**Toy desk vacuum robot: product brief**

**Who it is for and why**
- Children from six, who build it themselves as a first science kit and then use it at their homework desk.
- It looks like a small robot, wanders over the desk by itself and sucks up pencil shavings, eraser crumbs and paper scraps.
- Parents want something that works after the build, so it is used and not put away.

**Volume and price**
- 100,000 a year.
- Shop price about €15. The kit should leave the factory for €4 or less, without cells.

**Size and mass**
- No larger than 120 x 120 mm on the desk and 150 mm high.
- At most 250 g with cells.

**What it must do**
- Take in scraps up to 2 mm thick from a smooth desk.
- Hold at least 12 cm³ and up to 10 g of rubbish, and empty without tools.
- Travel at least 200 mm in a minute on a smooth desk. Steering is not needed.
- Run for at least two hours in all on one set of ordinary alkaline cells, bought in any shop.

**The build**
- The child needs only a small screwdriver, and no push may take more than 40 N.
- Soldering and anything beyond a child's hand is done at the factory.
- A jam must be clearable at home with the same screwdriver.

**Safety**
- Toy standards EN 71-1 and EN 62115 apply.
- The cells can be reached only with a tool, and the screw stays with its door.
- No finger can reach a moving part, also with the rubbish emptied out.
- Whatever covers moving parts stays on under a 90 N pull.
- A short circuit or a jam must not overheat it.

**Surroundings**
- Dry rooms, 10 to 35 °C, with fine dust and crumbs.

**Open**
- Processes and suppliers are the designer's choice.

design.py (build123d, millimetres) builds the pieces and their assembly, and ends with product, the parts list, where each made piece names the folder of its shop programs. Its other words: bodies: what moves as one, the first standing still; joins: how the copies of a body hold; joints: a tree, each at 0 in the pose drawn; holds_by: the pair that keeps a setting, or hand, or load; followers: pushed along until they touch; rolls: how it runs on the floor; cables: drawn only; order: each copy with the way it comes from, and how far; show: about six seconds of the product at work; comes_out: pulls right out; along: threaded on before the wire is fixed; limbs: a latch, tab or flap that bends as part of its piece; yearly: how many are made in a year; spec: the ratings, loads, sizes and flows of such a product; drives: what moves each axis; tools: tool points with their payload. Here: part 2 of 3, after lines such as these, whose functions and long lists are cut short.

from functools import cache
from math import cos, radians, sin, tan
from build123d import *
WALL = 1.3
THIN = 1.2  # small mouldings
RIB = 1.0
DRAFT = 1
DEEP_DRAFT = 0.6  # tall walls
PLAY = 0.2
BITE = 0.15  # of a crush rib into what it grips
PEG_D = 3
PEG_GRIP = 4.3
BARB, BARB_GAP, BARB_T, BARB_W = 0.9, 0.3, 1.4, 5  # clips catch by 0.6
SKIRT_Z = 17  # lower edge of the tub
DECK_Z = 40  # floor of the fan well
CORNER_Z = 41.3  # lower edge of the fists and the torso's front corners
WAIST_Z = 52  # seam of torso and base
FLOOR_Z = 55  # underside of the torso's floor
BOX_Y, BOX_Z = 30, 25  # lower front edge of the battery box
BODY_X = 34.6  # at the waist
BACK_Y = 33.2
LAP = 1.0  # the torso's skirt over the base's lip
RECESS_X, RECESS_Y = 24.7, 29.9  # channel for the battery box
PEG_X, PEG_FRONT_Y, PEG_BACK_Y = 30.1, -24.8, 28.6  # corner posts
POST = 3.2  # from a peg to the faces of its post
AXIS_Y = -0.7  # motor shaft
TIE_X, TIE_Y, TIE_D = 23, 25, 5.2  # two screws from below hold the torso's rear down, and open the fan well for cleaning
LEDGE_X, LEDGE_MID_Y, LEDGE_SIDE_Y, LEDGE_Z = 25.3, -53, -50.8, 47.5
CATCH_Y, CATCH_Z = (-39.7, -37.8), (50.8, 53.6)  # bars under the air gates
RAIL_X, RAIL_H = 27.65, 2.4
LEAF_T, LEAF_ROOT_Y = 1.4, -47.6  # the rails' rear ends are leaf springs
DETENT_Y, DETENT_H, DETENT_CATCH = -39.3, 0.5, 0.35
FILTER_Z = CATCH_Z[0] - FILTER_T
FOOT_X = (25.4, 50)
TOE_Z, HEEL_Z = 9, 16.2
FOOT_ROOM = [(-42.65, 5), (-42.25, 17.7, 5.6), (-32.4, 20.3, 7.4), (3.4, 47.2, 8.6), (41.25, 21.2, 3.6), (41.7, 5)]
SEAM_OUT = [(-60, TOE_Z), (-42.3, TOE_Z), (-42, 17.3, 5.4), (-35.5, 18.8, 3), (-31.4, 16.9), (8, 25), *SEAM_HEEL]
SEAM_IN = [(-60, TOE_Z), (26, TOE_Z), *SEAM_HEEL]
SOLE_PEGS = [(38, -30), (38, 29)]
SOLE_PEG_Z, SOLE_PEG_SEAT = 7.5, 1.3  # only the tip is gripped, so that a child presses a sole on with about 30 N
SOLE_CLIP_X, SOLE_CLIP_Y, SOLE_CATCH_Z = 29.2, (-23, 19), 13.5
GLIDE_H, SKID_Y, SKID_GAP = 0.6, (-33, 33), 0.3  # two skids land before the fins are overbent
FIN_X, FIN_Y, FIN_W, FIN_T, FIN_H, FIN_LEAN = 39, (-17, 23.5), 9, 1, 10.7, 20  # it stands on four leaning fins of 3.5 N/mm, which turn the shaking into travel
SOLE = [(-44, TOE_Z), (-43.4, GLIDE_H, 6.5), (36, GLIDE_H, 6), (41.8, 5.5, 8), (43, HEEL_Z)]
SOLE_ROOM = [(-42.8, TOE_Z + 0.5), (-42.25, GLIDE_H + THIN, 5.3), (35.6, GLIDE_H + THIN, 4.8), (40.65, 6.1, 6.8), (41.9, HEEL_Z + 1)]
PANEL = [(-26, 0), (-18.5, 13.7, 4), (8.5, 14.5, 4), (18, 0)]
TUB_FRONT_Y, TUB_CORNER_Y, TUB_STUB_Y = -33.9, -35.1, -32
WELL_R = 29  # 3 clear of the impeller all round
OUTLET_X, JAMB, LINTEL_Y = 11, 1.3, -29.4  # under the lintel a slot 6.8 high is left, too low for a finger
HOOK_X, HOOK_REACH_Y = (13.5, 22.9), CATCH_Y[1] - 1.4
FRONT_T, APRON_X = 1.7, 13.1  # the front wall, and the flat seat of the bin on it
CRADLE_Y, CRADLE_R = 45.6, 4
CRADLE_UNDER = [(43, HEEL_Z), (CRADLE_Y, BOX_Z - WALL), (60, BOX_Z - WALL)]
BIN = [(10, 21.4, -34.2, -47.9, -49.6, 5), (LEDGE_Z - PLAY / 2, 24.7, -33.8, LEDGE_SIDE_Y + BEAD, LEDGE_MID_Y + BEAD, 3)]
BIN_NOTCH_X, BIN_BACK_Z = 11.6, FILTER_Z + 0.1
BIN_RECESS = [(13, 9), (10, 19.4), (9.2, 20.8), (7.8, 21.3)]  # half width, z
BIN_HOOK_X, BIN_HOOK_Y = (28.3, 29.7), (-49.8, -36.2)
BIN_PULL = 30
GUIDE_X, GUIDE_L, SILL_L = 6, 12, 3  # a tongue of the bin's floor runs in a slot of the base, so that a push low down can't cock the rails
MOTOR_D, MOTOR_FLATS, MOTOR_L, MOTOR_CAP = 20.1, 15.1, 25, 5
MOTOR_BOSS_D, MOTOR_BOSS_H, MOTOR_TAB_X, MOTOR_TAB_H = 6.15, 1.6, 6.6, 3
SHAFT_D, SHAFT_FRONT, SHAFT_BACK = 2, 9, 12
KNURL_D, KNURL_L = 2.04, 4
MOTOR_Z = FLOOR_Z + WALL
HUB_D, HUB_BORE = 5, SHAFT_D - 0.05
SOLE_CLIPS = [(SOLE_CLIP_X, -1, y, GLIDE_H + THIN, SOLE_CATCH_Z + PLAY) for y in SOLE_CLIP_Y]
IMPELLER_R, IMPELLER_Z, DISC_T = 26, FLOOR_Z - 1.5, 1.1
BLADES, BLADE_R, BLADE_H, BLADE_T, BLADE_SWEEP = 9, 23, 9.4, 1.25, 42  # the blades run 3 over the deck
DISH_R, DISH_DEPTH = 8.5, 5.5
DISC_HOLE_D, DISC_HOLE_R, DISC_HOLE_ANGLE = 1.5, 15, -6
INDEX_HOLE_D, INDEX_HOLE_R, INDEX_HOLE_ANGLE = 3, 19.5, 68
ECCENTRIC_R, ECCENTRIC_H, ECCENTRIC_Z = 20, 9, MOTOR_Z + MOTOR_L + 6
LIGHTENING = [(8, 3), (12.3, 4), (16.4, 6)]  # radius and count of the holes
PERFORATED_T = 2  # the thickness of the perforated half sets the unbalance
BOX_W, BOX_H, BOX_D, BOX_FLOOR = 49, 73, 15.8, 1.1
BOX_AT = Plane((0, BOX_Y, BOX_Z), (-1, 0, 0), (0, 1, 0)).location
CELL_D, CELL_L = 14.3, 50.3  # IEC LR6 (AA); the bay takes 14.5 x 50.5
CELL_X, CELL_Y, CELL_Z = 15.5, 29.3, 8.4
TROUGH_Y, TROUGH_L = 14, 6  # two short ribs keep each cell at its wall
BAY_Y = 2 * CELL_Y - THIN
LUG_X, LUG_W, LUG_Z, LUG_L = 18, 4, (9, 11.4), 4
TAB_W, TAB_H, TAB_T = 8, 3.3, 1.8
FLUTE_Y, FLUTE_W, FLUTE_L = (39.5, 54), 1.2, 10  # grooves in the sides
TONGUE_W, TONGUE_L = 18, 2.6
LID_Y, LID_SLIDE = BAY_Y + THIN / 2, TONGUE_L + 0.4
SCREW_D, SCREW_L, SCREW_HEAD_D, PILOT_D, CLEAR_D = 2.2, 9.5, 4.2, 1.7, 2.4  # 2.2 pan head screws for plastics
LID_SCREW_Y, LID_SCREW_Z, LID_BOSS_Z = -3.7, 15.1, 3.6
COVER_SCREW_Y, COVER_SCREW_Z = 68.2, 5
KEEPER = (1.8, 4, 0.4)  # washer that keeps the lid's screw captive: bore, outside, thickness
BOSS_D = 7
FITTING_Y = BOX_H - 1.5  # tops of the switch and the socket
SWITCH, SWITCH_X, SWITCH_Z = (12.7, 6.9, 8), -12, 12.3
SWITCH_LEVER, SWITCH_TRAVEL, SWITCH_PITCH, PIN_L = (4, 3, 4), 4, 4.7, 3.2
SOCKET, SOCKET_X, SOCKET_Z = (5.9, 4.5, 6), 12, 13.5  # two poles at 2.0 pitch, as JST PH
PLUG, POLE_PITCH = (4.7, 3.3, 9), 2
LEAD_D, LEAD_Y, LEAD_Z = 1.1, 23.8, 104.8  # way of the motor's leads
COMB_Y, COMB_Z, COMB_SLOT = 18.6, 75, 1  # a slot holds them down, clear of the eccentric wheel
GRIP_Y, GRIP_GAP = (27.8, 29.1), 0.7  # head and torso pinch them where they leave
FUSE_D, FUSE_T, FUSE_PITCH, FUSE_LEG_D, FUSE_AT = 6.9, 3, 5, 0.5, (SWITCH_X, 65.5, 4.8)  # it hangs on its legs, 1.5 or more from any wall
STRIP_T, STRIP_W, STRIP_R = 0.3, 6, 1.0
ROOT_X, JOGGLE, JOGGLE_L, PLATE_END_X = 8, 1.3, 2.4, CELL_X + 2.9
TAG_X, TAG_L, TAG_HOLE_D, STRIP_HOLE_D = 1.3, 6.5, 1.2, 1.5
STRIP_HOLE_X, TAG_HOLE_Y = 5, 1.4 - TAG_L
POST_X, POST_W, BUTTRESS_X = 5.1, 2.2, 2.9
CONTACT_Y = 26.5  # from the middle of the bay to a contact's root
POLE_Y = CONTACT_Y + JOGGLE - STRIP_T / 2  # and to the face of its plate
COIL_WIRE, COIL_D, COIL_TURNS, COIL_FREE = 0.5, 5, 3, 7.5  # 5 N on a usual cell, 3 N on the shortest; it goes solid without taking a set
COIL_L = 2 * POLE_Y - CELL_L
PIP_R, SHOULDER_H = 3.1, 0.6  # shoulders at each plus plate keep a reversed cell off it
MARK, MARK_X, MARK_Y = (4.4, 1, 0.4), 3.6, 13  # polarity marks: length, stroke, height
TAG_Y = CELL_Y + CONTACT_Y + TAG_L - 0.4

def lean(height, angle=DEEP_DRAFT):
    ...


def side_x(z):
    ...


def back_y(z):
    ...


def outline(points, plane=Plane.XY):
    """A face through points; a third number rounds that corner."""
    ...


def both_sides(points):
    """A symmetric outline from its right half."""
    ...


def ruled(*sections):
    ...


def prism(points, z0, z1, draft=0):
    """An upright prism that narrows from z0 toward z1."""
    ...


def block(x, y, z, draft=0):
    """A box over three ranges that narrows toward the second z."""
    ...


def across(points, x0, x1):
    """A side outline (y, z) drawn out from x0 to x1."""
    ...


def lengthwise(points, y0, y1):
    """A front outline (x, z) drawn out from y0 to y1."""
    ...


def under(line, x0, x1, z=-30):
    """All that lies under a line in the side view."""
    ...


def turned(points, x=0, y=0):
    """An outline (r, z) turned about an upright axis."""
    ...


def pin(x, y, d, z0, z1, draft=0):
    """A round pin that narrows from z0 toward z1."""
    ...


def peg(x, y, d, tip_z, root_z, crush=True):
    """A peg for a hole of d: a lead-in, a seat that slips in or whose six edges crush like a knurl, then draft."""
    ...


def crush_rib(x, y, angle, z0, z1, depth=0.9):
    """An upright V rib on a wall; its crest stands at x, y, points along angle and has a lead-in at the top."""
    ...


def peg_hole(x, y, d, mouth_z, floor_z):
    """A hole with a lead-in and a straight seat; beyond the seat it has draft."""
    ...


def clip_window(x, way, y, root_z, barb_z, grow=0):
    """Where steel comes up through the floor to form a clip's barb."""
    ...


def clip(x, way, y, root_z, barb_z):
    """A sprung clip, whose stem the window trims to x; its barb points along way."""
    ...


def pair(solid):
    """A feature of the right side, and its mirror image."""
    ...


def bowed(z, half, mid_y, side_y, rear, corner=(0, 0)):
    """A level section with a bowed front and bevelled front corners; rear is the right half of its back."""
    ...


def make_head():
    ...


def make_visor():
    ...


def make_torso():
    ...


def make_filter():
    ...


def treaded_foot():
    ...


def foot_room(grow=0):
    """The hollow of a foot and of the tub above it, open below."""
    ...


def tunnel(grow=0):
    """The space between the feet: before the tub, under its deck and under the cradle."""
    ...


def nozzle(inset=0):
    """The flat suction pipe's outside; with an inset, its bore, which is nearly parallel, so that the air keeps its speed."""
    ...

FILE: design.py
def fan_well():
    """The wall round the impeller, the duct from it to the bin, and the front wall with a gusset behind each hook."""
    front = (TUB_FRONT_Y - 0.2, TUB_FRONT_Y + FRONT_T)
    with BuildPart() as wall:
        add(pin(0, AXIS_Y, 2 * (WELL_R + WALL + 0.1), DECK_Z, FLOOR_Z, DEEP_DRAFT))
        add(block((-OUTLET_X - 1, OUTLET_X + 1), (20, BACK_Y), (DECK_Z, FLOOR_Z), DEEP_DRAFT))
        add(block((-BODY_X, BODY_X), (RECESS_Y - 0.9, 60), (DECK_Z, FLOOR_Z)), mode=Mode.SUBTRACT)
        add(block((-OUTLET_X - WALL - 0.1, OUTLET_X + WALL + 0.1), (front[0], -20), (DECK_Z, FLOOR_Z), DEEP_DRAFT))
        add(block((-LEDGE_X, LEDGE_X), front, (DECK_Z, FLOOR_Z), DEEP_DRAFT))
        add(pair(block((LEDGE_X - WALL - 0.1, LEDGE_X), (front[0], TUB_STUB_Y + 1), (DECK_Z, FLOOR_Z), DEEP_DRAFT)))
        add(pair(block((sum(HOOK_X) / 2 - 0.7, sum(HOOK_X) / 2 + 0.7), (front[1] - 0.5, -20), (DECK_Z, FLOOR_Z), DEEP_DRAFT)))
        add(pin(0, AXIS_Y, 2 * WELL_R, FLOOR_Z, DECK_Z, DEEP_DRAFT), mode=Mode.SUBTRACT)
        add(block((-OUTLET_X + JAMB, OUTLET_X - JAMB), (-40, -20), (FLOOR_Z, DECK_Z), DEEP_DRAFT), mode=Mode.SUBTRACT)
        add(block((-OUTLET_X, OUTLET_X), (-40, LINTEL_Y), (FLOOR_Z, DECK_Z), DEEP_DRAFT), mode=Mode.SUBTRACT)
        add(block((-BODY_X, BODY_X), (-50, TUB_FRONT_Y), (CATCH_Z[1], FLOOR_Z + 1)), mode=Mode.SUBTRACT)
    return wall.part


def bin_back_y(z):
    low, high = BIN
    return low[2] + (high[2] - low[2]) * (z - low[0]) / (high[0] - low[0])


def apron():
    """The seat that the bin's back shuts on round the outlet; at its foot the slot for the bin's tongue, between a sill and a rib."""
    floor, x = BIN[0][0], GUIDE_X + PLAY
    low, roof, back = floor - 0.05 - WALL, floor + THIN + 0.15, TUB_FRONT_Y + WALL + 0.2
    face = bin_back_y(low)
    with BuildPart() as solid:
        add(across([(face, low), (bin_back_y(BIN_BACK_Z), BIN_BACK_Z), (back, BIN_BACK_Z), (back - 0.5, low)], -APRON_X, APRON_X))
        add(lengthwise(both_sides([(x + 2, low), (APRON_X - lean(BIN_BACK_Z - SKIRT_Z), SKIRT_Z), (APRON_X, BIN_BACK_Z)]), -40, -30), mode=Mode.INTERSECT)
        add(block((-OUTLET_X, OUTLET_X), (-40, LINTEL_Y), (FLOOR_Z, DECK_Z), DEEP_DRAFT), mode=Mode.SUBTRACT)
        with BuildPart():
            add(across([(back - RIB, roof), (face + GUIDE_L + 0.5, roof), (face + GUIDE_L + 0.9, DECK_Z - 0.5), (back - RIB, DECK_Z - 0.5)], -1, 1))
            add(block((-0.8, 0.8), (-40, 0), (DECK_Z, roof), DEEP_DRAFT), mode=Mode.INTERSECT)
        add(block((-x, x), (-40, -10), (low - 1, roof), DRAFT), mode=Mode.SUBTRACT)
        add(across([(face - SILL_L, low), (face + 0.02, low), (face + 0.02, low + WALL), (face - SILL_L + 1.5, low + WALL), (face - SILL_L, low + 0.6)], -x - 2, x + 2))
    return solid.part


def hook():
    """One of the two rigid hooks on the front wall, under which the torso's bars slide."""
    z, back = CATCH_Z[1], TUB_FRONT_Y + FRONT_T - 0.2
    side = [(back, z), (HOOK_REACH_Y + 0.4, z), (HOOK_REACH_Y, z + 0.3), (HOOK_REACH_Y, z + 0.9), (HOOK_REACH_Y + 1.2, z + 2.2), (back - 0.05, z + 2.2)]
    with BuildPart() as solid:
        add(across(side, HOOK_X[0] - 1, HOOK_X[1] + 1))
        add(block(HOOK_X, (-50, 0), (z, 60), DEEP_DRAFT), mode=Mode.INTERSECT)
    return solid.part


def sole_catch(y):
    """A step on the foot's inner wall for a clip of the sole."""
    x, wall = SOLE_CLIP_X - BARB_GAP, FOOT_X[0] + 0.8
    with BuildPart() as step:
        add(lengthwise([(wall, TOE_Z + 0.5), (x - 1.4, TOE_Z + 0.5), (x, SOLE_CATCH_Z - 1), (x, SOLE_CATCH_Z + 0.5), (wall, SOLE_CATCH_Z + 0.5)], y - BARB_W, y + BARB_W))
        add(block((20, 40), (y - BARB_W / 2, y + BARB_W / 2), (SOLE_CATCH_Z + 1, TOE_Z), DEEP_DRAFT), mode=Mode.INTERSECT)
    return step.part


def catch_windows(grow=0):
    """Where steel comes down through the deck to form the tops of those steps."""
    x, half = (FOOT_X[0] + 1.05 - grow, SOLE_CLIP_X + 1 + grow), BARB_W / 2 + 0.9 + grow
    return [window for y in SOLE_CLIP_Y for window in pair(block(x, (y - half, y + half), (DECK_Z + 1, SOLE_CATCH_Z - grow), DEEP_DRAFT))]


def sole_peg(x, y):
    """A peg, with a gusset to the foot's outer wall."""
    low, wall = SOLE_PEG_Z + PEG_GRIP + PLAY, FOOT_X[1] - WALL
    with BuildPart() as solid:
        add(lengthwise([(x, low), (x + 3, low), (wall + 0.3, low + 7), (wall + 0.3, DECK_Z), (x, DECK_Z)], y - 1, y + 1))
        add(block((x - 2, wall + 2), (y - 0.75, y + 0.75), (DECK_Z, low - 1), DEEP_DRAFT), mode=Mode.INTERSECT)
        add(peg(x, y, PEG_D, SOLE_PEG_Z, DECK_Z))
    return solid.part


def lug_holes():
    y = BOX_Y + LUG_Z[0] - PLAY, BOX_Y + LUG_Z[1] + 0.4
    return pair(block((LUG_X - LUG_W / 2 - 0.15, LUG_X + LUG_W / 2 + 0.15), y, (BOX_Z - 3, BOX_Z + 1)))


def cradle_grips():
    """A wedge in the lug's hole presses the battery box's springy floor against one rib; another rib presses on its side wall."""
    y = BOX_Y + LUG_Z[1]
    with BuildPart() as grips:
        add(block((LUG_X - LUG_W / 2 + 0.2, LUG_X + LUG_W / 2 - 0.2), (y - BITE, y + 1), (BOX_Z - WALL, BOX_Z), 10))
        add(crush_rib(LUG_X, BOX_Y, 90, BOX_Z, FLOOR_Z - 1))
        add(crush_rib(BOX_W / 2 - lean(BOX_D - LUG_Z[0], DRAFT) - BITE, BOX_Y + LUG_Z[0], 180, BOX_Z, WAIST_Z - CRADLE_R, 1))
    return grips.part


@cache
def make_base():
    x, post = side_x(SKIRT_Z), PEG_X - POST
    with BuildPart() as base:
        add(prism(both_sides([(x - 1, TUB_CORNER_Y - 0.25), (x, TUB_CORNER_Y + 0.5), (x, back_y(SKIRT_Z) - 1), (x - 1, back_y(SKIRT_Z))]), SKIRT_Z, FLOOR_Z, DEEP_DRAFT))
        add(block((-40, 40), (-50, TUB_STUB_Y + 0.15), (FLOOR_Z + 1, CORNER_Z - 0.1), DEEP_DRAFT), mode=Mode.SUBTRACT)
        add(pair(block((BODY_X - LAP - 0.15, 40), (-50, 50), (FLOOR_Z + 1, WAIST_Z - 0.05))), mode=Mode.SUBTRACT)
        add(pair(treaded_foot()))
        add(pair(under(SEAM_IN, 20, 55)), mode=Mode.SUBTRACT)
        add(pair(under(SEAM_OUT, FOOT_X[1] - 3, 55)), mode=Mode.SUBTRACT)
        # Cradle of the battery box
        add(prism(both_sides([(RECESS_X + 2, RECESS_Y), (RECESS_X + 2, CRADLE_Y)]), HEEL_Z, WAIST_Z - 0.05, DEEP_DRAFT))
        fillet(base.edges().filter_by(Axis.X).filter_by_position(Axis.Z, WAIST_Z - 1, WAIST_Z).sort_by(Axis.Y)[-1], CRADLE_R)
        add(under(CRADLE_UNDER, -RECESS_X - 3, RECESS_X + 3), mode=Mode.SUBTRACT)
        add(block((-RECESS_X - 0.3, RECESS_X + 0.3), (RECESS_Y - 0.3, 60), (FLOOR_Z + 1, BOX_Z), DEEP_DRAFT), mode=Mode.SUBTRACT)
        add([*lug_holes(), block((-BOSS_D / 2 - 0.6, BOSS_D / 2 + 0.6), (BOX_Y + LID_BOSS_Z - 1, 60), (BOX_Z - 3, BOX_Z + 1))], mode=Mode.SUBTRACT)
        # Fan chamber
        inner, back = BODY_X - LAP - 1.1, RECESS_Y - 1.55
        s = lean(FLOOR_Z - DECK_Z)
        add(ruled(*[outline(both_sides([(LEDGE_X - WALL - d, -40), (LEDGE_X - WALL - d, TUB_STUB_Y + THIN + d), (inner - d, TUB_STUB_Y + THIN + d), (inner - d, PEG_BACK_Y - POST - d), (post - d, PEG_BACK_Y - POST - d), (post - d, back - d)]),
                            Plane.XY.offset(z)) for z, d in ((DECK_Z, s), (FLOOR_Z, 0))]), mode=Mode.SUBTRACT)
        add([fan_well(), *pair(hook()), *pair(cradle_grips())])
        add(tunnel(), mode=Mode.SUBTRACT)
        add(pair(foot_room()), mode=Mode.SUBTRACT)
        for y in SOLE_CLIP_Y:
            add(pair(sole_catch(y)))
        add([*catch_windows(), *pair(pin(TIE_X, TIE_Y, CLEAR_D + PLAY, DECK_Z - 2, DECK_Z + 1))], mode=Mode.SUBTRACT)
        add([apron(), nozzle()])
        add(nozzle(THIN), mode=Mode.SUBTRACT)
        with BuildPart():
            for u, v in SOLE_PEGS:
                add(pair(sole_peg(u, v)))
            add(across([(y, z + 0.5, *r) for y, z, *r in FOOT_ROOM], -50, 50), mode=Mode.INTERSECT)
    return base.part


def sole_room(grow=0):
    x0, x1 = FOOT_X[0] + THIN - grow, FOOT_X[1] - THIN + grow
    side = [(y + (grow if y > 0 else -grow), z - grow, *r) for y, z, *r in SOLE_ROOM]
    with BuildPart() as room:
        add(across([*side, (side[-1][0], 30), (side[0][0], 30)], x0 - 1, x1 + 1))
        add(block((x0, x1), (-60, 60), (30, 0), DEEP_DRAFT), mode=Mode.INTERSECT)
    return room.part


def fin_root_y(y):
    return y - lean(FIN_H, FIN_LEAN)


def fin_window(y, grow=0):
    """Where steel comes up through the sole to form the fin's underside."""
    root, half = fin_root_y(y) - FIN_T / 2, FIN_W / 2 + 1.3 + grow
    side = [(root - 1.4 - grow, -1), (root - 1.2 - grow, FIN_H + grow), (root + grow, FIN_H + grow), (y - FIN_T / 2 + grow, 0), (y - FIN_T / 2 + grow, -1)]
    with BuildPart() as steel:
        add(across(side, FIN_X - FIN_W, FIN_X + FIN_W))
        add(block((FIN_X - half, FIN_X + half), (-60, 60), (-1, FIN_H + 1), DEEP_DRAFT), mode=Mode.INTERSECT)
    return steel.part


def fin_slot(y, grow=0):
    """The opening in the sole round a fin, and the room between its cheeks."""
    half = FIN_W / 2 + 1.3 + grow
    return block((FIN_X - half, FIN_X + half), (fin_root_y(y) - FIN_T / 2 - 0.1, y + 2.2 + grow), (FIN_H + 2, -1), DEEP_DRAFT)


def fin_stand(y):
    """A wall with two cheeks, from whose top the fin hangs."""
    root, half, top = fin_root_y(y) - FIN_T / 2, FIN_W / 2 + 2.6, FIN_H + WALL
    with BuildPart() as stand:
        add(across([(root - 2.7, GLIDE_H + 0.5), (root - 2.5, top), (root + FIN_T, top), (y + 1.5, GLIDE_H + 0.5)], FIN_X - FIN_W, FIN_X + FIN_W))
        add(block((FIN_X - half, FIN_X + half), (-60, 60), (0, top), DEEP_DRAFT), mode=Mode.INTERSECT)
    return stand.part


def fin(y):
    """A springy fin that leans back to the desk: it digs in when the robot rocks on to it, and slides when it rocks off."""
    root, t, top = fin_root_y(y) - FIN_T / 2, FIN_T / cos(radians(FIN_LEAN)), FIN_H + WALL
    side = [(y - FIN_T / 2, 0), (y + 0.1, 0), (y - FIN_T / 2 + t - 0.15, 0.4), (root + t, FIN_H), (root + t - 0.5, top), (root - 0.6, top), (root - 0.6, FIN_H), (root, FIN_H)]
    with BuildPart() as solid:
        add(across(side, FIN_X - FIN_W, FIN_X + FIN_W))
        add(block((FIN_X - FIN_W / 2, FIN_X + FIN_W / 2), (-60, 60), (0, top), DEEP_DRAFT), mode=Mode.INTERSECT)
    return solid.part


@cache
def make_right_sole():
    x0, x1 = FOOT_X
    with BuildPart() as sole:
        add(across([*SOLE, (SOLE[-1][0], 30), (SOLE[0][0], 30)], x0, x1))
        add(block((x0, x1), (-60, 60), (25.1, 0), DEEP_DRAFT), mode=Mode.INTERSECT)
        add(sole_room(), mode=Mode.SUBTRACT)
        with BuildPart(mode=Mode.INTERSECT):
            add(under(SEAM_IN, 20, 55))
            add(under(SEAM_OUT, x1 - 3, 55))
        with BuildPart(mode=Mode.SUBTRACT):  # sunk panel in the outer side
            add(across(PANEL, x1 - 2, x1 + 1))
            add(block((x0, x1 - 0.3), (-60, 60), (25.1, -1), DEEP_DRAFT), mode=Mode.SUBTRACT)
        for x, y in SOLE_PEGS:
            top = SOLE_PEG_Z + PEG_GRIP
            add(pin(x, y, PEG_D + 2 * THIN + 0.3, GLIDE_H + THIN - 0.2, top, DEEP_DRAFT))
            seat, r = SOLE_PEG_Z + SOLE_PEG_SEAT, PEG_D / 2
            bore = [(r + 0.4, top), (r + 0.13, top - 0.3), (r + 0.1, seat + 0.3), (r, seat), (r, SOLE_PEG_Z - 0.3), (r - 0.07, GLIDE_H + THIN)]
            add(turned([(0, top), *bore, (0, GLIDE_H + THIN)], x, y), mode=Mode.SUBTRACT)
        for y in FIN_Y:
            add(fin_stand(y))
            add([fin_window(y), fin_slot(y)], mode=Mode.SUBTRACT)
            add(fin(y))
        for y in SKID_Y:
            add(across([(y - 1.5, GLIDE_H + 0.3), (y - 0.5, SKID_GAP), (y + 0.5, SKID_GAP), (y + 1.5, GLIDE_H + 0.3)], SOLE_CLIP_X + 1, x1 - 2.5))
        for place in SOLE_CLIPS:
            add(clip(*place))
            add(clip_window(*place), mode=Mode.SUBTRACT)
    return sole.part


def make_left_sole():
    with BuildPart() as sole:
        add(make_right_sole().mirror(Plane.YZ))
    return sole.part


# ---------------------------------------------------------------- bin

def bin_body(inset=0):
    low, high = BIN
    at = lambda z: [a + (b - a) * (z - low[0]) / (high[0] - low[0]) for a, b in zip(low, high)]
    with BuildPart() as solid:
        add(ruled(*[bowed(z, x - inset, mid + inset, side + inset, [(x - inset, back - inset - 0.8), (x - inset - 0.8, back - inset)], (facet, facet * 0.7))
                    for z, x, back, side, mid, facet in (at(low[0] + inset), at(high[0] + bool(inset)))]))
        chamfer(solid.faces().sort_by(Axis.Z)[0].edges(), 0.7 if inset else 1.1)
        # The recess at the foot of the front
        shift = inset * 0.9
        sections = []
        for x, z in BIN_RECESS:
            y = at(z)[4] + 2 + inset
            sections.append(outline(both_sides([(x + 1.5 + shift, y - 3), (x - 0.8 + shift, y)]), Plane.XY.offset(z + inset * (z > low[0]))))
        add(ruled(*sections), mode=Mode.SUBTRACT)
    return solid.part


def bin_hook():
    """The channel that runs on one rail of the ledge."""
    (x0, x1), (y0, y1), rim = BIN_HOOK_X, BIN_HOOK_Y, BIN[1][0]
    lip, crest = LEDGE_Z + RAIL_H + PLAY / 2, RAIL_X + DETENT_H - DETENT_CATCH
    with BuildPart() as solid:
        add(prism([(BIN[1][1] - 2.2, y0), (x1 - 0.8, y0), (x1, y0 + 1), (x1, y1), (BIN[1][1] - 2.2, y1)], rim, rim - 2.6, 2))
        add(ruled(*[outline([(x0 + s, rim), (x1, rim), (x1 - 0.1, lip + WALL, 1), (LEDGE_X + 0.25, lip + WALL), (LEDGE_X + 0.25, lip + s), (x0 + s, lip + s)], Plane.XZ.offset(-y)) for y, s in ((y0 + 1.2, 0.12), (y1, -0.02))]))
        add(prism([(x0 + 0.2, DETENT_Y - 0.4), (crest, DETENT_Y + 0.6), (crest, DETENT_Y + 1.1), (x0 + 0.2, DETENT_Y + 2.6)], rim, lip))  # detent
        add(across([(y1 - 1.5, lip - 0.05), (y1 + 0.1, lip - 0.05), (y1 + 0.1, lip + 0.45)], LEDGE_X, x0 - 0.05), mode=Mode.SUBTRACT)  # lead-in
    return solid.part


def bin_notch(grow=0):
    return lengthwise(both_sides([(BIN_NOTCH_X - 0.6 + grow, DECK_Z - 0.3 - grow, 1), (BIN_NOTCH_X + 0.4 + grow, WAIST_Z)]), BIN[1][2] - 3, -20)


def bin_lead_in(grow=0):
    """The back of the rim ramps down, to find its way under the ledge and wipe along the foam."""
    y, rim = BIN_HOOK_Y[1], BIN[1][0]
    side = [(y - 1.5, rim + 1), (y - 1.5, rim - grow), (y, BIN_BACK_Z - grow), (0, BIN_BACK_Z - grow), (0, rim + 1)]
    return across(side, -BIN_HOOK_X[0] + 0.05, BIN_HOOK_X[0] - 0.05)


def bin_tongue():
    """It runs on from the floor into the base's slot; its tip is bevelled all round."""
    floor, y = BIN[0][0], BIN[0][2]
    rows = ((y - 2, GUIDE_X, 0), (y + GUIDE_L - 2, GUIDE_X - 0.1, 0.1), (y + GUIDE_L, GUIDE_X - 1.5, 0.3))
    return ruled(*[outline(both_sides([(x, floor + max(s - 0.1, 0)), (x, floor + THIN + 0.1 - s)]), Plane.XZ.offset(-at)) for at, x, s in rows])


@cache
def make_bin():
    with BuildPart() as bin_:
        add(bin_body())
        add([*pair(bin_hook()), bin_tongue()])
        add(bin_body(THIN), mode=Mode.SUBTRACT)
        add([bin_notch(), bin_lead_in()], mode=Mode.SUBTRACT)
    return bin_.part


# ---------------------------------------------------------------- rotor

def blade():
    """One backward-curved blade, for a rotor that turns anticlockwise seen from above."""
    at = lambda r, a: (r * cos(radians(a)), r * sin(radians(a)))
    root, tip = DISH_R + 2.2, BLADE_R
    sections = []
    for z, t in ((-DISC_T / 2, BLADE_T), (-DISC_T - BLADE_H, BLADE_T - 2 * lean(BLADE_H + DISC_T / 2, 0.8))):
        with BuildSketch(Plane.XY.offset(z)) as section:
            with BuildLine():
                line = ThreePointArc(at(root, 0), at((root + tip) / 2, -BLADE_SWEEP * 0.5), at(tip, -BLADE_SWEEP))
            SlotArc(line, t)
        sections.append(section.sketch.face())
    return ruled(*sections)


@cache
def make_impeller():
    """The origin lies in the disc's upper face."""
    t, bottom = DISC_T, -DISH_DEPTH - DISC_T - 0.9
    shaft_end = MOTOR_Z - SHAFT_FRONT - IMPELLER_Z
    with BuildPart() as impeller:
        add(turned([(IMPELLER_R, 0), (DISH_R, 0), (DISH_R - 3, -DISH_DEPTH), (HUB_D / 2, -DISH_DEPTH), (HUB_D / 2 - 0.1, 0.6), (HUB_BORE / 2 + 0.3, 0.6), (HUB_BORE / 2, 0.3), (HUB_BORE / 2, shaft_end),
                    (0, shaft_end), (0, bottom), (HUB_D / 2 - 0.5, bottom), (HUB_D / 2 + 0.5, -DISH_DEPTH - t), (DISH_R - 2.3, -DISH_DEPTH - t), (DISH_R + 0.65, -t), (IMPELLER_R, -t)]))
        with PolarLocations(0, BLADES):
            add(blade())
        with PolarLocations(DISC_HOLE_R, 2, DISC_HOLE_ANGLE):
            Cylinder(DISC_HOLE_D / 2, 3 * t, mode=Mode.SUBTRACT)
        with PolarLocations(INDEX_HOLE_R, 1, INDEX_HOLE_ANGLE):
            Cylinder(INDEX_HOLE_D / 2, 3 * t, mode=Mode.SUBTRACT)
    return impeller.part


@cache
def make_eccentric():
    """A disc with a weighting rim on one half and holes in the other: about 2.2 g mm out of balance."""
    r, h, t = ECCENTRIC_R, ECCENTRIC_H, DISC_T
    shaft_end = MOTOR_Z + MOTOR_L + SHAFT_BACK - ECCENTRIC_Z
    with BuildPart() as wheel:
        add(turned([(r, 0), (r - 0.1, h), (r - 0.85, h), (r - 0.95, t), (r - 3, t), (r - 3, 0)]))
        for k in range(6):
            add(block((r - 2.3, r - 0.4), (-0.45, 0.45), (t, h - 0.5), DEEP_DRAFT).rotate(Axis.Z, 18 * (k - 2.5)))
        add(lengthwise([(2, 0), (2, t), (9, h), (r + 1, h), (r + 1, 0)], -r - 1, r + 1), mode=Mode.INTERSECT)
        add(turned([(HUB_BORE / 2 + 0.3, 0), (r, 0), (r - lean(t, 0.9), t), (HUB_D / 2, t), (HUB_D / 2 - 0.1, shaft_end + THIN), (0, shaft_end + THIN), (0, shaft_end), (HUB_BORE / 2, shaft_end), (HUB_BORE / 2, 0.3)]))
        with BuildPart():
            add(turned([(HUB_D / 2 - 0.5, t), (r - lean(t, 0.9), t), (r - 0.1, PERFORATED_T), (HUB_D / 2 - 0.5, PERFORATED_T)]))
            add(lengthwise([(-r - 1, t), (1, t), (-1, PERFORATED_T), (-r - 1, PERFORATED_T)], -r - 1, r + 1), mode=Mode.INTERSECT)
        for radius, count in LIGHTENING:
            with PolarLocations(radius, count, 90 + 80 / count + 10, 160):
                Cylinder(1.4, 3 * PERFORATED_T, mode=Mode.SUBTRACT)
    return wheel.part


# ---------------------------------------------------------------- battery box

def tray_room(y0, y1, grow=0):
    x = BOX_W / 2 - THIN + grow
    return block((-x, x), (y0 - grow, y1 + grow), (BOX_D, BOX_FLOOR - grow), DEEP_DRAFT)


def box_plate(y0, y1, z0, z1, draft=0, rounded=(1.5, 1.5)):
    half = [(BOX_W / 2, y, r) if r else (BOX_W / 2, y) for y, r in zip((y0, y1), rounded)]
    return prism(both_sides(half), z0, z1, draft)


def nest(x, size, z):
    """Ribs that hold the switch or the socket at its sides, from below and from the front."""
    half, y, seat = size[0] / 2 + 0.05, FITTING_Y - size[2] - 0.05, z - size[1] / 2 - 0.05
    with BuildPart() as ribs:
        for s in (-1, 1):
            corner = [(half + 1.2, BOX_H - 0.6), (half - 0.1, BOX_H - 0.6), (half - 0.1, y + 0.1), (half - 0.9, y + 0.1), (half - 0.9, y - 1.2), (half + 1.2, y - 1.2)]
            add(prism([(x + s * u, v) for u, v in corner], BOX_FLOOR, BOX_D - 1.6, DEEP_DRAFT))
            add(block(sorted((x + s * (half - 1.3), x + s * (half + 0.5))), (y - 0.3, BOX_H - 0.6), (BOX_FLOOR, seat), DEEP_DRAFT))
    return ribs.part


def top_openings(grow=0):
    """For the switch's lever and the plug; the cover closes them at the back."""
    lever = (SWITCH_LEVER[0] + SWITCH_TRAVEL + 1) / 2
    return [block((x - half - grow, x + half + grow), (FITTING_Y - 1, BOX_H + 3), (BOX_D + 1, z - grow), DRAFT)
            for x, half, z in ((SWITCH_X, lever, SWITCH_Z - SWITCH_LEVER[1] / 2 - 0.5), (SOCKET_X, PLUG[0] / 2 + 0.3, SOCKET_Z - PLUG[1] / 2 - 0.3))]


def rib(side, x, width=THIN):
    """A drafted rib on the floor of the box, from its side outline (y, z)."""
    with BuildPart() as solid:
        add(across(side, x - width, x + width))
        add(block((x - width / 2, x + width / 2), (-5, BOX_H), (BOX_FLOOR, BOX_D), DEEP_DRAFT), mode=Mode.INTERSECT)
    return solid.part


def contact_posts():
    """For each contact: the way to its wall, the y of its root, and the x of the post that holds it."""
    return [(way, CELL_Y + way * CONTACT_Y, x) for way, x in ((-1, 0), (1, -POST_X), (1, POST_X))]


def barb_windows(grow=0):
    """Where steel comes through the floor to form the barbs of the contact posts."""
    return [block((x - POST_W / 2 - 0.2 - grow, x + POST_W / 2 + 0.2 + grow), sorted((y - way * (STRIP_T / 2 + 0.3 + grow), y + way * (1.1 + grow))), (-1, CELL_Z + STRIP_W / 2 + PLAY + grow), 0.8) for way, y, x in contact_posts()]


def contact_grips():
    """Each contact's root lies between a pad at the wall and a buttress, and snaps under the barb of a post."""
    face, seat, top = STRIP_T / 2, CELL_Z - STRIP_W / 2, CELL_Z + STRIP_W / 2 + PLAY
    post = [(-face - 0.2, BOX_FLOOR), (-face - 0.1, top), (face + 0.2, top), (face + 0.2, top + 0.3), (-face - 0.3, top + 1.8), (-face - 1.3, top + 1.8), (-face - 1.8, BOX_FLOOR)]
    pad = [(2, BOX_FLOOR), (-0.8, BOX_FLOOR), (-0.7, seat), (face - 0.02, seat), (face + 0.05, top), (face + 0.6, top + 1.5), (2, top + 1.5)]
    buttress = [(0.06 - face, BOX_FLOOR), (-face - 0.05, top), (-face - 0.6, top + 1.5), (-face - 3, top + 1.5), (-face - 6, BOX_FLOOR)]
    with BuildPart() as grips:
        for way, y, x in contact_posts():
            add(rib([(y + way * u, z) for u, z in post], x, POST_W))
        for way in (-1, 1):
            for side, x in ((pad, ROOT_X - 0.9), (buttress, BUTTRESS_X)):
                add(pair(rib([(CELL_Y + way * (CONTACT_Y + u), z) for u, z in side], x)))
    return grips.part


def polarity():
    """Two shoulders at each plus plate, which admit only the cell's pip, and a plus and a minus beside each cell."""
    length, stroke, high = MARK
    face, wall = POLE_Y - SHOULDER_H, CELL_Y - THIN / 2
    with BuildPart() as features:
        for way in (-1, 1):
            x = -way * CELL_X
            for at, width, top, ramp in ((x, 3, CELL_Z - PIP_R, 0), (x - way * (PIP_R + 0.9), 1.6, CELL_Z + PIP_R, 3)):
                side = [(wall, BOX_FLOOR), (face - 0.08, BOX_FLOOR), (face + 0.03, top), (wall, top + ramp)]
                add(rib([(CELL_Y + way * u, z) for u, z in side], at, width))
        with BuildSketch(Plane.XY.offset(BOX_FLOOR)):
            with Locations((0, CELL_Y)):
                with GridLocations(2 * MARK_X, 2 * MARK_Y, 2, 2):
                    Rectangle(length, stroke)
                with Locations((-MARK_X, MARK_Y), (MARK_X, -MARK_Y)):
                    Rectangle(stroke, length)
        extrude(amount=high)
    return features.part

@cache
def make_battery_box():
    seat = LID_SCREW_Z - THIN - KEEPER[2]
    with BuildPart() as box:
        add(box_plate(0, BOX_H, BOX_D, 0, DRAFT))
        add(prism([(-TAB_W / 2, BOX_H - 1), (TAB_W / 2, BOX_H - 1), (TAB_W / 2, BOX_H + TAB_H, 1), (-TAB_W / 2, BOX_H + TAB_H, 1)], 0, TAB_T))
        add(block((-TAB_W / 2, TAB_W / 2), (BOX_H - 1, BOX_H + 0.18), (TAB_T, BOX_D), DEEP_DRAFT))  # draft behind the tab
        add(pair(prism([(LUG_X - LUG_W / 2, 1), (LUG_X - LUG_W / 2, -LUG_L, 1), (LUG_X + LUG_W / 2, -LUG_L, 1), (LUG_X + LUG_W / 2, 1)], *LUG_Z)))
        add(pin(0, LID_SCREW_Y, BOSS_D - 1.4, seat, LID_BOSS_Z, DRAFT))
        add(block((-1.6, 1.6), (LID_SCREW_Y + 1.5, 1), (seat, LID_BOSS_Z), DRAFT))
        for y in FLUTE_Y:
            add(pair(block((BOX_W / 2 - 0.65, BOX_W / 2 + 1), (y - FLUTE_W / 2, y + FLUTE_W / 2), (0, FLUTE_L), DEEP_DRAFT)), mode=Mode.SUBTRACT)
        add([tray_room(THIN, BAY_Y), tray_room(BAY_Y + THIN, BOX_H - THIN)], mode=Mode.SUBTRACT)
        for y in (CELL_Y - TROUGH_Y, CELL_Y + TROUGH_Y):
            add(pair(block((CELL_X - 8.6, CELL_X - 7.35), (y - TROUGH_L / 2, y + TROUGH_L / 2), (BOX_FLOOR, CELL_Z + 1), DEEP_DRAFT)))
        add([contact_grips(), polarity(), nest(SWITCH_X, SWITCH, SWITCH_Z), nest(SOCKET_X, SOCKET, SOCKET_Z)])
        add(pin(0, COVER_SCREW_Y, BOSS_D, BOX_FLOOR, COVER_SCREW_Z + THIN, DRAFT))
        add(block((-2, 2), (COVER_SCREW_Y, BOX_H - 0.6), (BOX_FLOOR, COVER_SCREW_Z + THIN), DRAFT))
        add(pair(block((TAG_X - 0.6, TAG_X + 0.6), (BAY_Y - 0.6, BAY_Y + 2), (BOX_D + 1, CELL_Z - STRIP_W / 2), DEEP_DRAFT)), mode=Mode.SUBTRACT)
        add(block((-TONGUE_W / 2 - 0.3, TONGUE_W / 2 + 0.3), (BAY_Y - 0.6, BAY_Y + 2), (BOX_D + 1, BOX_D - THIN - PLAY)), mode=Mode.SUBTRACT)
        add([*top_openings(), *barb_windows()], mode=Mode.SUBTRACT)
        add(pin(0, COVER_SCREW_Y, SCREW_HEAD_D + 0.7, 0, COVER_SCREW_Z, DRAFT), mode=Mode.SUBTRACT)
        add(pin(0, COVER_SCREW_Y, CLEAR_D, 0, BOX_D), mode=Mode.SUBTRACT)
        add(peg_hole(0, LID_SCREW_Y, PILOT_D, seat, LID_BOSS_Z + THIN), mode=Mode.SUBTRACT)
    return box.part


@cache
def make_switch_cover():
    lever = (SWITCH_LEVER[0] + SWITCH_TRAVEL + 0.6) / 2
    foot = COVER_SCREW_Z + THIN
    with BuildPart() as cover:
        add(box_plate(LID_Y + 0.1, BOX_H, BOX_D, BOX_D + THIN, 3, (0, 1.5)))
        add(pin(0, COVER_SCREW_Y, 2 * SCREW_D + 0.6, BOX_D, foot, DRAFT))
        add(peg_hole(0, COVER_SCREW_Y, PILOT_D, foot, BOX_D - 0.2), mode=Mode.SUBTRACT)
        add(block((SWITCH_X - lever, SWITCH_X + lever), (FITTING_Y + 0.2, BOX_H - 0.1), (BOX_D, SWITCH_Z + SWITCH_LEVER[1] / 2 + 0.5), DRAFT))
        x = BOX_W / 2 - THIN - 0.1
        add(pair(block((x - RIB, x), (BAY_Y + THIN + 0.15, BOX_H - THIN - 0.15), (BOX_D, BOX_D - 1.5), 2)))  # lips
        add(block((-TONGUE_W / 2 - 0.5, TONGUE_W / 2 + 0.5), (LID_Y + 1.3, LID_Y + 3.3), (BOX_D + THIN, BOX_D + THIN - 0.3), 10), mode=Mode.SUBTRACT)
    return cover.part


@cache
def make_battery_lid():
    seat, top = LID_SCREW_Z - THIN - KEEPER[2], BOX_D + THIN
    with BuildPart() as lid:
        add(box_plate(0, LID_Y - 0.1, BOX_D, top, 3, (1.5, 0)))
        add(block((-TONGUE_W / 2, TONGUE_W / 2), (LID_Y - 2, LID_Y + TONGUE_L), (BOX_D - 0.05, BOX_D - THIN), 3))
        add(block((-TONGUE_W / 2, TONGUE_W / 2), (LID_Y - 2, LID_Y - 0.2), (BOX_D - 0.1, BOX_D + 0.1)))
        x = BOX_W / 2 - THIN - 0.1
        add(pair(block((x - RIB, x), (THIN + TONGUE_L + 1, BAY_Y - 1), (BOX_D, BOX_D - 1.2), 2)))  # lips
        add(turned([(0, seat), (BOSS_D / 2 - 0.05, seat), (BOSS_D / 2, BOX_D), (BOSS_D / 2 - 0.05, top), (0, top)], 0, LID_SCREW_Y))
        add(block((-BOSS_D / 2 + 0.5, BOSS_D / 2 - 0.5), (LID_SCREW_Y, 1), (BOX_D, top), 3))
        add(pin(0, LID_SCREW_Y, SCREW_HEAD_D + 0.7, top, LID_SCREW_Z, 2), mode=Mode.SUBTRACT)
        add(pin(0, LID_SCREW_Y, KEEPER[1] + 0.2, seat, seat + KEEPER[2]), mode=Mode.SUBTRACT)
        add(pin(0, LID_SCREW_Y, CLEAR_D, seat, top), mode=Mode.SUBTRACT)
    return lid.part


def wing():
    """The middle line of a contact from its root, over the joggle, to the end of its plate, which lies on the wall."""
    return [(ROOT_X, 0), (ROOT_X + JOGGLE_L, -JOGGLE), (PLATE_END_X, -JOGGLE)]


def bridge_line():
    return [*[(-x, y) for x, y in reversed(wing())], *wing()]


def terminal_line():
    return [(TAG_X, -TAG_L), (TAG_X, 0), *wing()]


def bent_strip(line):
    with BuildPart() as strip:
        with BuildSketch():
            with BuildLine():
                FilletPolyline(*line, radius=STRIP_R + STRIP_T / 2)
            trace(line_width=STRIP_T)
        extrude(amount=STRIP_W / 2, both=True)
    return strip.part


def make_bridge_contact():
    with BuildPart() as contact:
        add(bent_strip(bridge_line()))
        with Locations((STRIP_HOLE_X, 0, 0), (-STRIP_HOLE_X, 0, 0)):
            Cylinder(STRIP_HOLE_D / 2, 1, rotation=(90, 0, 0), mode=Mode.SUBTRACT)
    return contact.part


def make_terminal_contact():
    with BuildPart() as contact:
        add(bent_strip(terminal_line()))
        with Locations((STRIP_HOLE_X, 0, 0)):
            Cylinder(STRIP_HOLE_D / 2, 1, rotation=(90, 0, 0), mode=Mode.SUBTRACT)
        with Locations((TAG_X, TAG_HOLE_Y, 0)):
            Cylinder(TAG_HOLE_D / 2, 1, rotation=(0, 90, 0), mode=Mode.SUBTRACT)
    return contact.part


def make_cell_spring():
    with BuildPart() as spring:
        with BuildSketch():
            Circle(COIL_D / 2)
            Circle(COIL_D / 2 - COIL_WIRE, mode=Mode.SUBTRACT)
        extrude(amount=COIL_L)
    return spring.part


# ---------------------------------------------------------------- bought parts

UP, DOWN = (Align.CENTER, Align.CENTER, Align.MIN), (Align.CENTER, Align.CENTER, Align.MAX)


def make_motor():
    """The can's front lies on z = 0, the end cap toward +z."""
    with BuildPart() as motor:
        for z, length, less in ((0, MOTOR_L - MOTOR_CAP, 0), (MOTOR_L - MOTOR_CAP, MOTOR_CAP, 0.1)):
            with BuildSketch(Plane.XY.offset(z)):
                Circle((MOTOR_D - less) / 2)
                Rectangle(2 * MOTOR_D, MOTOR_FLATS - less, mode=Mode.INTERSECT)
            extrude(amount=length)
        fillet(motor.faces().sort_by(Axis.Z)[0].edges(), 0.9)
        add(pin(0, 0, MOTOR_BOSS_D, -MOTOR_BOSS_H, MOTOR_L + MOTOR_BOSS_H))
        with Locations((-MOTOR_TAB_X, 0, MOTOR_L), (MOTOR_TAB_X, 0, MOTOR_L)):
            Box(0.4, 2, MOTOR_TAB_H, align=UP)
        add(pin(0, 0, SHAFT_D + 0.04, -SHAFT_FRONT, 2 * MOTOR_L), mode=Mode.SUBTRACT)
    return motor.part


def make_motor_shaft():
    with BuildPart() as shaft:
        add(pin(0, 0, SHAFT_D, -SHAFT_FRONT, MOTOR_L + SHAFT_BACK))
        chamfer(shaft.edges().filter_by(GeomType.CIRCLE), 0.2)
        for z in (0.5 - SHAFT_FRONT, MOTOR_L + SHAFT_BACK - 0.5 - KNURL_L):
            with Locations((0, 0, z)):
                with PolarLocations(KNURL_D / 2 - 0.15, 10):
                    Cylinder(0.15, KNURL_L, align=UP)
    return shaft.part


def make_capacitor():
    """A ceramic disc whose legs lie against the motor's terminals."""
    x = MOTOR_TAB_X - 0.44
    with BuildPart() as capacitor:
        with Locations((0, -4.7, 0.9)):
            Cylinder(2, 2, rotation=(90, 0, 0))
        fillet(capacitor.edges().filter_by(GeomType.CIRCLE), 0.8)
        for s in (-1, 1):
            with BuildLine() as leg:
                FilletPolyline((s, -4.7), (s * x, -4.7), (s * x, 0.6), radius=1)
            with BuildSketch(Plane(leg.line @ 0, z_dir=leg.line % 0)):
                Circle(0.25)
            sweep(path=leg.line)
    return capacitor.part


def make_fuse():
    """A resettable disc fuse; one leg lies along the switch's middle pin, the other along a contact's tag."""
    half, tag, top = FUSE_PITCH / 2, -TAG_X - (STRIP_T + FUSE_LEG_D) / 2 - FUSE_AT[0], SWITCH_Z - 0.2 - FUSE_LEG_D / 2 - FUSE_AT[2]
    out = TAG_Y - 1 - FUSE_AT[1]
    with BuildPart() as fuse:
        Cylinder(FUSE_D / 2, FUSE_T)
        fillet(fuse.edges().filter_by(GeomType.CIRCLE), 1)
        for way in ([(-half, 0, 0), (-half, out, 0), (0, out, 3), (0, out, top), (0, out + 2, top)], [(half, 0, 0), (half, out, 0), (tag, out, 0), (tag, out, 5)]):
            with BuildLine() as leg:
                FilletPolyline(*way, radius=0.5)
            with BuildSketch(Plane(leg.line @ 0, z_dir=leg.line % 0)):
                Circle(FUSE_LEG_D / 2)
            sweep(path=leg.line)
    return fuse.part


def make_switch():
    length, width, height = SWITCH
    with BuildPart() as body:
        Box(length, width, height, align=UP)
        with Locations((0, 0, height)):
            Box(SWITCH_LEVER[0] + SWITCH_TRAVEL + 0.2, SWITCH_LEVER[1] + 0.2, 2, mode=Mode.SUBTRACT)
        with GridLocations(SWITCH_PITCH, 0, 3, 1):
            Box(1.2, 0.4, PIN_L, align=DOWN)
    return body.part


def make_switch_lever():
    with BuildPart() as lever:  # drawn at "off"
        with Locations((-SWITCH_TRAVEL / 2, 0, SWITCH[2] - 0.95)):
            Box(*SWITCH_LEVER[:2], SWITCH_LEVER[2] + 0.95, align=UP)
    return lever.part


def make_socket():
    with BuildPart() as socket:
        Box(*SOCKET, align=UP)
        with Locations((0, 0, 1.5)):
            Box(PLUG[0] - 0.04, PLUG[1] - 0.04, SOCKET[2], align=UP, mode=Mode.SUBTRACT)
            with Locations((0, -PLUG[1] / 2, 0)):
                Box(1.2, 2, SOCKET[2], align=UP, mode=Mode.SUBTRACT)  # keyway
        with Locations((0, 0, -PIN_L)):
            with GridLocations(POLE_PITCH, 0, 2, 1):
                Box(0.5, 0.5, PIN_L + 5, align=UP)
    return socket.part


def make_plug():
    with BuildPart() as plug:
        Box(*PLUG, align=UP)
        with Locations((0, -PLUG[1] / 2, 0)):
            Box(1, 0.9, 4, align=UP)  # key
        with Locations((0, 0, PLUG[2])):
            Box(*SOCKET[:2], 1.2, align=DOWN)
        with GridLocations(POLE_PITCH, 0, 2, 1):
            Box(0.5, 0.5, 4, align=UP, mode=Mode.SUBTRACT)
    return plug.part


def make_cell():
    r = CELL_D / 2
    with BuildPart() as cell:
        add(turned([(0, 0), (r - 0.4, 0), (r, 0.5), (r, CELL_L - 1.7), (r - 0.4, CELL_L - 1.2), (2.55, CELL_L - 1.2), (2.55, CELL_L), (0, CELL_L)]))
    return cell.part


def make_screw():
    r, head = SCREW_D / 2, SCREW_HEAD_D / 2
    with BuildPart() as screw:
        add(turned([(0, -SCREW_L), (0.2, -SCREW_L), (r, 1.76 - SCREW_L), (r, 0), (head, 0), (head, 1.06), (1.4, 1.83), (0, 1.83)]))
        with Locations((0, 0, 1.83)):
            Box(2.2, 0.5, 2, mode=Mode.SUBTRACT)
            Box(0.5, 2.2, 2, mode=Mode.SUBTRACT)
    return screw.part


def make_retaining_washer():
    with BuildPart() as washer:
        Cylinder(KEEPER[1] / 2, KEEPER[2], align=UP)
        Cylinder(KEEPER[0] / 2, 1, align=UP, mode=Mode.SUBTRACT)
    return washer.part


def in_box(x, y, z, x_dir=(1, 0, 0), z_dir=(0, 0, 1)):
    return BOX_AT * Plane((x, y, z), x_dir, z_dir).location


SWITCH_AT = in_box(SWITCH_X, FITTING_Y - SWITCH[2], SWITCH_Z, z_dir=(0, 1, 0))
SOCKET_AT = in_box(SOCKET_X, FITTING_Y - SOCKET[2], SOCKET_Z, z_dir=(0, 1, 0))
PLUG_AT = SOCKET_AT * Location((0, 0, 1.5))

if __name__ == "__main__":
    terminal, spring, cell, screw = make_terminal_contact(), make_cell_spring(), make_cell(), make_screw()
    assembly = Compound(children=[
        Location() * make_base(),  # Base-1
        Location() * make_right_sole(),  # Right sole-1
        Location() * make_left_sole(),  # Left sole-1
        Location() * make_torso(),  # Torso-1
        Location() * make_head(),  # Head-1
        Location() * make_visor(),  # Visor-1
        Location() * make_bin(),  # Bin-1
        Location((0, 0, FILTER_Z)) * make_filter(),  # Filter-1
        Location((0, AXIS_Y, MOTOR_Z)) * make_motor(),  # Motor-1
        Location((0, AXIS_Y, MOTOR_Z)) * make_motor_shaft(),  # Motor shaft-1
        Location((0, AXIS_Y, MOTOR_Z + MOTOR_L + 1.4)) * make_capacitor(),  # Capacitor-1
        Location((0, AXIS_Y, IMPELLER_Z)) * make_impeller(),  # Impeller-1
        Location((0, AXIS_Y, ECCENTRIC_Z), (0, 0, 90)) * make_eccentric(),  # Eccentric-1
        BOX_AT * make_battery_box(),  # Battery box-1
        BOX_AT * make_switch_cover(),  # Switch cover-1
        BOX_AT * make_battery_lid(),  # Battery lid-1
        in_box(0, CELL_Y - CONTACT_Y, CELL_Z) * make_bridge_contact(),  # Bridge contact-1
        in_box(0, CELL_Y + CONTACT_Y, CELL_Z, (-1, 0, 0)) * terminal,  # Terminal contact-1
        in_box(0, CELL_Y + CONTACT_Y, CELL_Z, z_dir=(0, 0, -1)) * terminal,  # Terminal contact-2
        in_box(-CELL_X, CELL_Y - POLE_Y, CELL_Z, z_dir=(0, 1, 0)) * spring,  # Cell spring-1
        in_box(CELL_X, CELL_Y + POLE_Y, CELL_Z, z_dir=(0, -1, 0)) * spring,  # Cell spring-2
        in_box(-CELL_X, CELL_Y + POLE_Y - CELL_L, CELL_Z, z_dir=(0, 1, 0)) * cell,  # Cell-1
        in_box(CELL_X, CELL_Y - POLE_Y + CELL_L, CELL_Z, z_dir=(0, -1, 0)) * cell,  # Cell-2
        in_box(*FUSE_AT) * make_fuse(),  # Fuse-1
        SWITCH_AT * make_switch(),  # Switch-1
        SWITCH_AT * make_switch_lever(),  # Switch lever-1
        SOCKET_AT * make_socket(),  # Socket-1
        PLUG_AT * make_plug(),  # Plug-1
        in_box(0, LID_SCREW_Y, LID_SCREW_Z) * screw,  # Screw-1
        in_box(0, COVER_SCREW_Y, COVER_SCREW_Z, z_dir=(0, 0, -1)) * screw,  # Screw-2
        Location((TIE_X, TIE_Y, DECK_Z - WALL), (180, 0, 0)) * screw,  # Screw-3
        Location((-TIE_X, TIE_Y, DECK_Z - WALL), (180, 0, 0)) * screw,  # Screw-4
        in_box(0, LID_SCREW_Y, LID_SCREW_Z - THIN - KEEPER[2]) * make_retaining_washer(),  # Retaining washer-1
    ])

SIDES = ("right", 1), ("left", -1)
LIME, BLUE, WHITE = "#bcd932 plastic", "#0a6cb4 plastic", "white plastic"
MOTOR = "small brushed DC motor 130 with knurled double shaft in two sintered bronze bushes, 3 V, 12000 rpm"
SLIDE_SWITCH = "slide switch SPDT 3 A, 12.7 x 6.9, 4 mm travel, lever 4"


def made(name, material, finish, **more):
    return {name: {"folder": name.lower().replace(" ", "_"), "material": material, "finish": finish, **more}}


def detent_limb(side, s):
    x = sorted((s * (RAIL_X - LEAF_T - 0.3), s * (RAIL_X + 1)))
    return {"name": f"{side} detent", "of": "Torso-1", "at": [s * (RAIL_X - LEAF_T / 2), LEAF_ROOT_Y, LEDGE_Z], "axis": [0, 0, s], "range": [0, 4],
            "box": [[x[0], LEAF_ROOT_Y, LEDGE_Z - 0.5], [x[1], DETENT_Y + 1.2, LEDGE_Z + RAIL_H + 0.5]]}


def fin_limb(side, s, end, y):
    """A fin bends back until the skids land."""
    x, root, half = s * FIN_X, fin_root_y(y), FIN_W / 2 + 0.3
    return {"name": f"{side} {end} fin", "of": f"{side.title()} sole-1", "at": [x, root, FIN_H], "axis": [1, 0, 0], "range": [0, 4],
            "box": [[x - half, root - FIN_T / 2, -0.5], [x + half, y + FIN_T, FIN_H - 0.1]]}


def at_box(x, y, z):
    return [-x, BOX_Y + z, BOX_Z + y]


def box_wire(finish, *way):
    return {"d": LEAD_D, "finish": finish, "through": [["body", at_box(*p), [-d[0], d[2], d[1]]] for p, d in way]}


def motor_lead(finish, side):
    """From a motor terminal down to the comb, up the torso's back wall, through the grip and the back of the head to the plug."""
    x, z, y, bend = -SOCKET_X + side * LEAD_D / 2, MOTOR_Z + MOTOR_L + 2, BOX_Y + SOCKET_Z, 3.6
    pole, comb = -SOCKET_X + side * POLE_PITCH / 2, COMB_Z + LEAD_D + side * LEAD_D / 2
    detour = [([MOTOR_TAB_X, AXIS_Y + 7, z], [0, 1, 0]), ([MOTOR_TAB_X - 5, AXIS_Y + 12.5, z - 2], [-1, 0, -0.3]), ([x + 5, AXIS_Y + 12.5, comb + 1], [-1, 0, -0.2])] if side > 0 else [([x + 2, AXIS_Y + 9, z - 2], [-0.4, 1, -0.8])]
    way = [([side * MOTOR_TAB_X, AXIS_Y + 1, z], [0, 1, 0]), *detour, ([-SOCKET_X, COMB_Y - 1.5, comb], [0, 1, 0]), ([-SOCKET_X, COMB_Y + 1.2, comb], [0, 1, 0]),
           ([x, LEAD_Y, comb + bend + 0.5], [0, 0, 1]), ([x, LEAD_Y, LEAD_Z - bend], [0, 0, 1]), ([x, LEAD_Y + bend, LEAD_Z], [0, 1, 0]),
           ([x, GRIP_Y[1] + 1, LEAD_Z], [0, 1, 0]), ([pole, y - bend - 0.2, LEAD_Z], [0, 1, 0]),
           ([pole, y, BOX_Z + FITTING_Y - SOCKET[2] + 1.5 + PLUG[2]], [0, 0, -1])]
    return {"d": LEAD_D, "finish": finish, "through": [["body", *point] for point in way]}


product = {
    "name": "Toy desk",
    "yearly": 100000,
    "pieces": {
        **made("Base", "ABS", LIME), **made("Torso", "ABS", LIME), **made("Head", "ABS", LIME),
        **made("Right sole", "ABS", BLUE), **made("Left sole", "ABS", BLUE), **made("Visor", "ABS", BLUE), **made("Bin", "ABS", BLUE),
        **made("Impeller", "PP", WHITE), **made("Eccentric", "PP", WHITE),
        **made("Battery box", "ABS", LIME), **made("Switch cover", "ABS", LIME), **made("Battery lid", "ABS", LIME),
        **made("Filter", "foam", "dark grey foam"),
        **made("Bridge contact", "steel DC01", "nickel"), **made("Terminal contact", "steel DC01", "nickel"), **made("Cell spring", "spring steel", "nickel"),
        "Motor": {"bought": MOTOR, "material": "steel", "finish": "zinc steel", "grams": 16.6},
        "Motor shaft": {"bought": MOTOR, "material": "steel", "finish": "steel", "grams": 1.1},
        "Capacitor": {"bought": "ceramic disc capacitor 100 nF 50 V", "material": "ceramic", "finish": "#c98a3a plastic", "grams": 0.15},
        "Fuse": {"bought": "resettable PTC fuse, radial, 6 V, holds 0.75 A, trips at 1.3 A", "material": "epoxy", "finish": "#e0b820 plastic", "grams": 0.25},
        "Switch": {"bought": SLIDE_SWITCH, "material": "zinc steel", "finish": "zinc steel", "grams": 1.54},
        "Switch lever": {"bought": SLIDE_SWITCH, "material": "pom", "finish": "black plastic", "grams": 0.3},
        "Socket": {"bought": "keyed socket, 2 poles, 2.0 mm pitch, 2 A", "material": "nylon with brass pins", "finish": WHITE, "grams": 0.15},
        "Plug": {"bought": "keyed plug with crimp contacts, 2 poles, 2.0 mm pitch, 2 A", "material": "nylon with brass contacts", "finish": WHITE, "grams": 0.15},
        "Cell": {"bought": "CELL AA", "grams": 23},
        "Screw": {"bought": "TAPPING 2.2x9.5"},
        "Retaining washer": {"bought": "screw retaining washer 1.8 x 4 x 0.4, nylon", "material": "PA6", "finish": WHITE, "grams": 0.01},
    },
    "bodies": {
        "body": ["Base-1"],
        "rotor": ["Motor shaft-1", "Impeller-1", "Eccentric-1"],
        "bin": ["Bin-1"],
        "lever": ["Switch lever-1"],
    },
    "joins": [
        ["Right sole-1", "Base-1", "snap"], ["Left sole-1", "Base-1", "snap"],  # the crushed tips of the pegs take up the play
        ["Head-1", "Torso-1", "snap"], ["Battery box-1", "Base-1", "press"],
        ["Visor-1", "Head-1", "press"], ["Filter-1", "Torso-1", "press"],
        ["Motor-1", "Torso-1", "snap"], ["Capacitor-1", "Motor-1", "solder"],
        ["Impeller-1", "Motor shaft-1", "press"], ["Eccentric-1", "Motor shaft-1", "press"],
        ["Bridge contact-1", "Battery box-1", "snap"], ["Terminal contact-1", "Battery box-1", "snap"], ["Terminal contact-2", "Battery box-1", "snap"],
        ["Cell spring-1", "Bridge contact-1", "solder"], ["Cell spring-2", "Terminal contact-2", "solder"],
        ["Fuse-1", "Terminal contact-1", "solder"], ["Fuse-1", "Switch-1", "solder"],
        ["Plug-1", "Socket-1", "press"],  # it holds by a friction latch and pulls out by hand
    ],
    # The battery lid is no joint here: its captive screw lifts it off the boss, and it then slides down and away
    "joints": [
        {"name": "fan", "type": "hinge", "on": "body", "moves": "rotor", "at": [0, AXIS_Y, MOTOR_Z], "axis": [0, 0, 1]},
        {"name": "bin", "type": "slide", "on": "body", "moves": "bin", "at": [0, DETENT_Y, LEDGE_Z], "axis": [0, -1, 0], "range": [0, BIN_PULL], "comes_out": True, "holds_by": ["Bin-1", "Torso-1"]},
        {"name": "switch", "type": "slide", "on": "body", "moves": "lever", "at": at_box(SWITCH_X, FITTING_Y, SWITCH_Z), "axis": [-1, 0, 0], "range": [0, SWITCH_TRAVEL]},
    ],
    # The two detents let the bin go at about 5 N; the shaking asks 0.3 N of them.
    "limbs": [*[detent_limb(*side) for side in SIDES], *[fin_limb(*side, *end) for side in SIDES for end in zip(("front", "rear"), FIN_Y)]],
    "followers": [{"joint": name, "between": [name, "Bin-1"], "toward": -1} for name in ("right detent", "left detent")],
    # The rotor settles near 8300 rpm, 0.7 mN m and 0.55 A: about 120 Pa and 0.6 l/s, which rises at 6 to 7 m/s in the nozzle, and 1.7 N going round at the eccentric.
    # Rated is the motor's best efficiency, peak its stall on two cells behind the fuse, speed its free run.
    "drives": [{"joint": "fan", "by": ["Motor-1", "Motor shaft-1"], "rated": 0.0007, "peak": 0.0025, "speed": 72000, "brake": False}],
    "tools": [{"on": "Bin-1", "at": [0, -42, 25], "payload_kg": 0.01}],
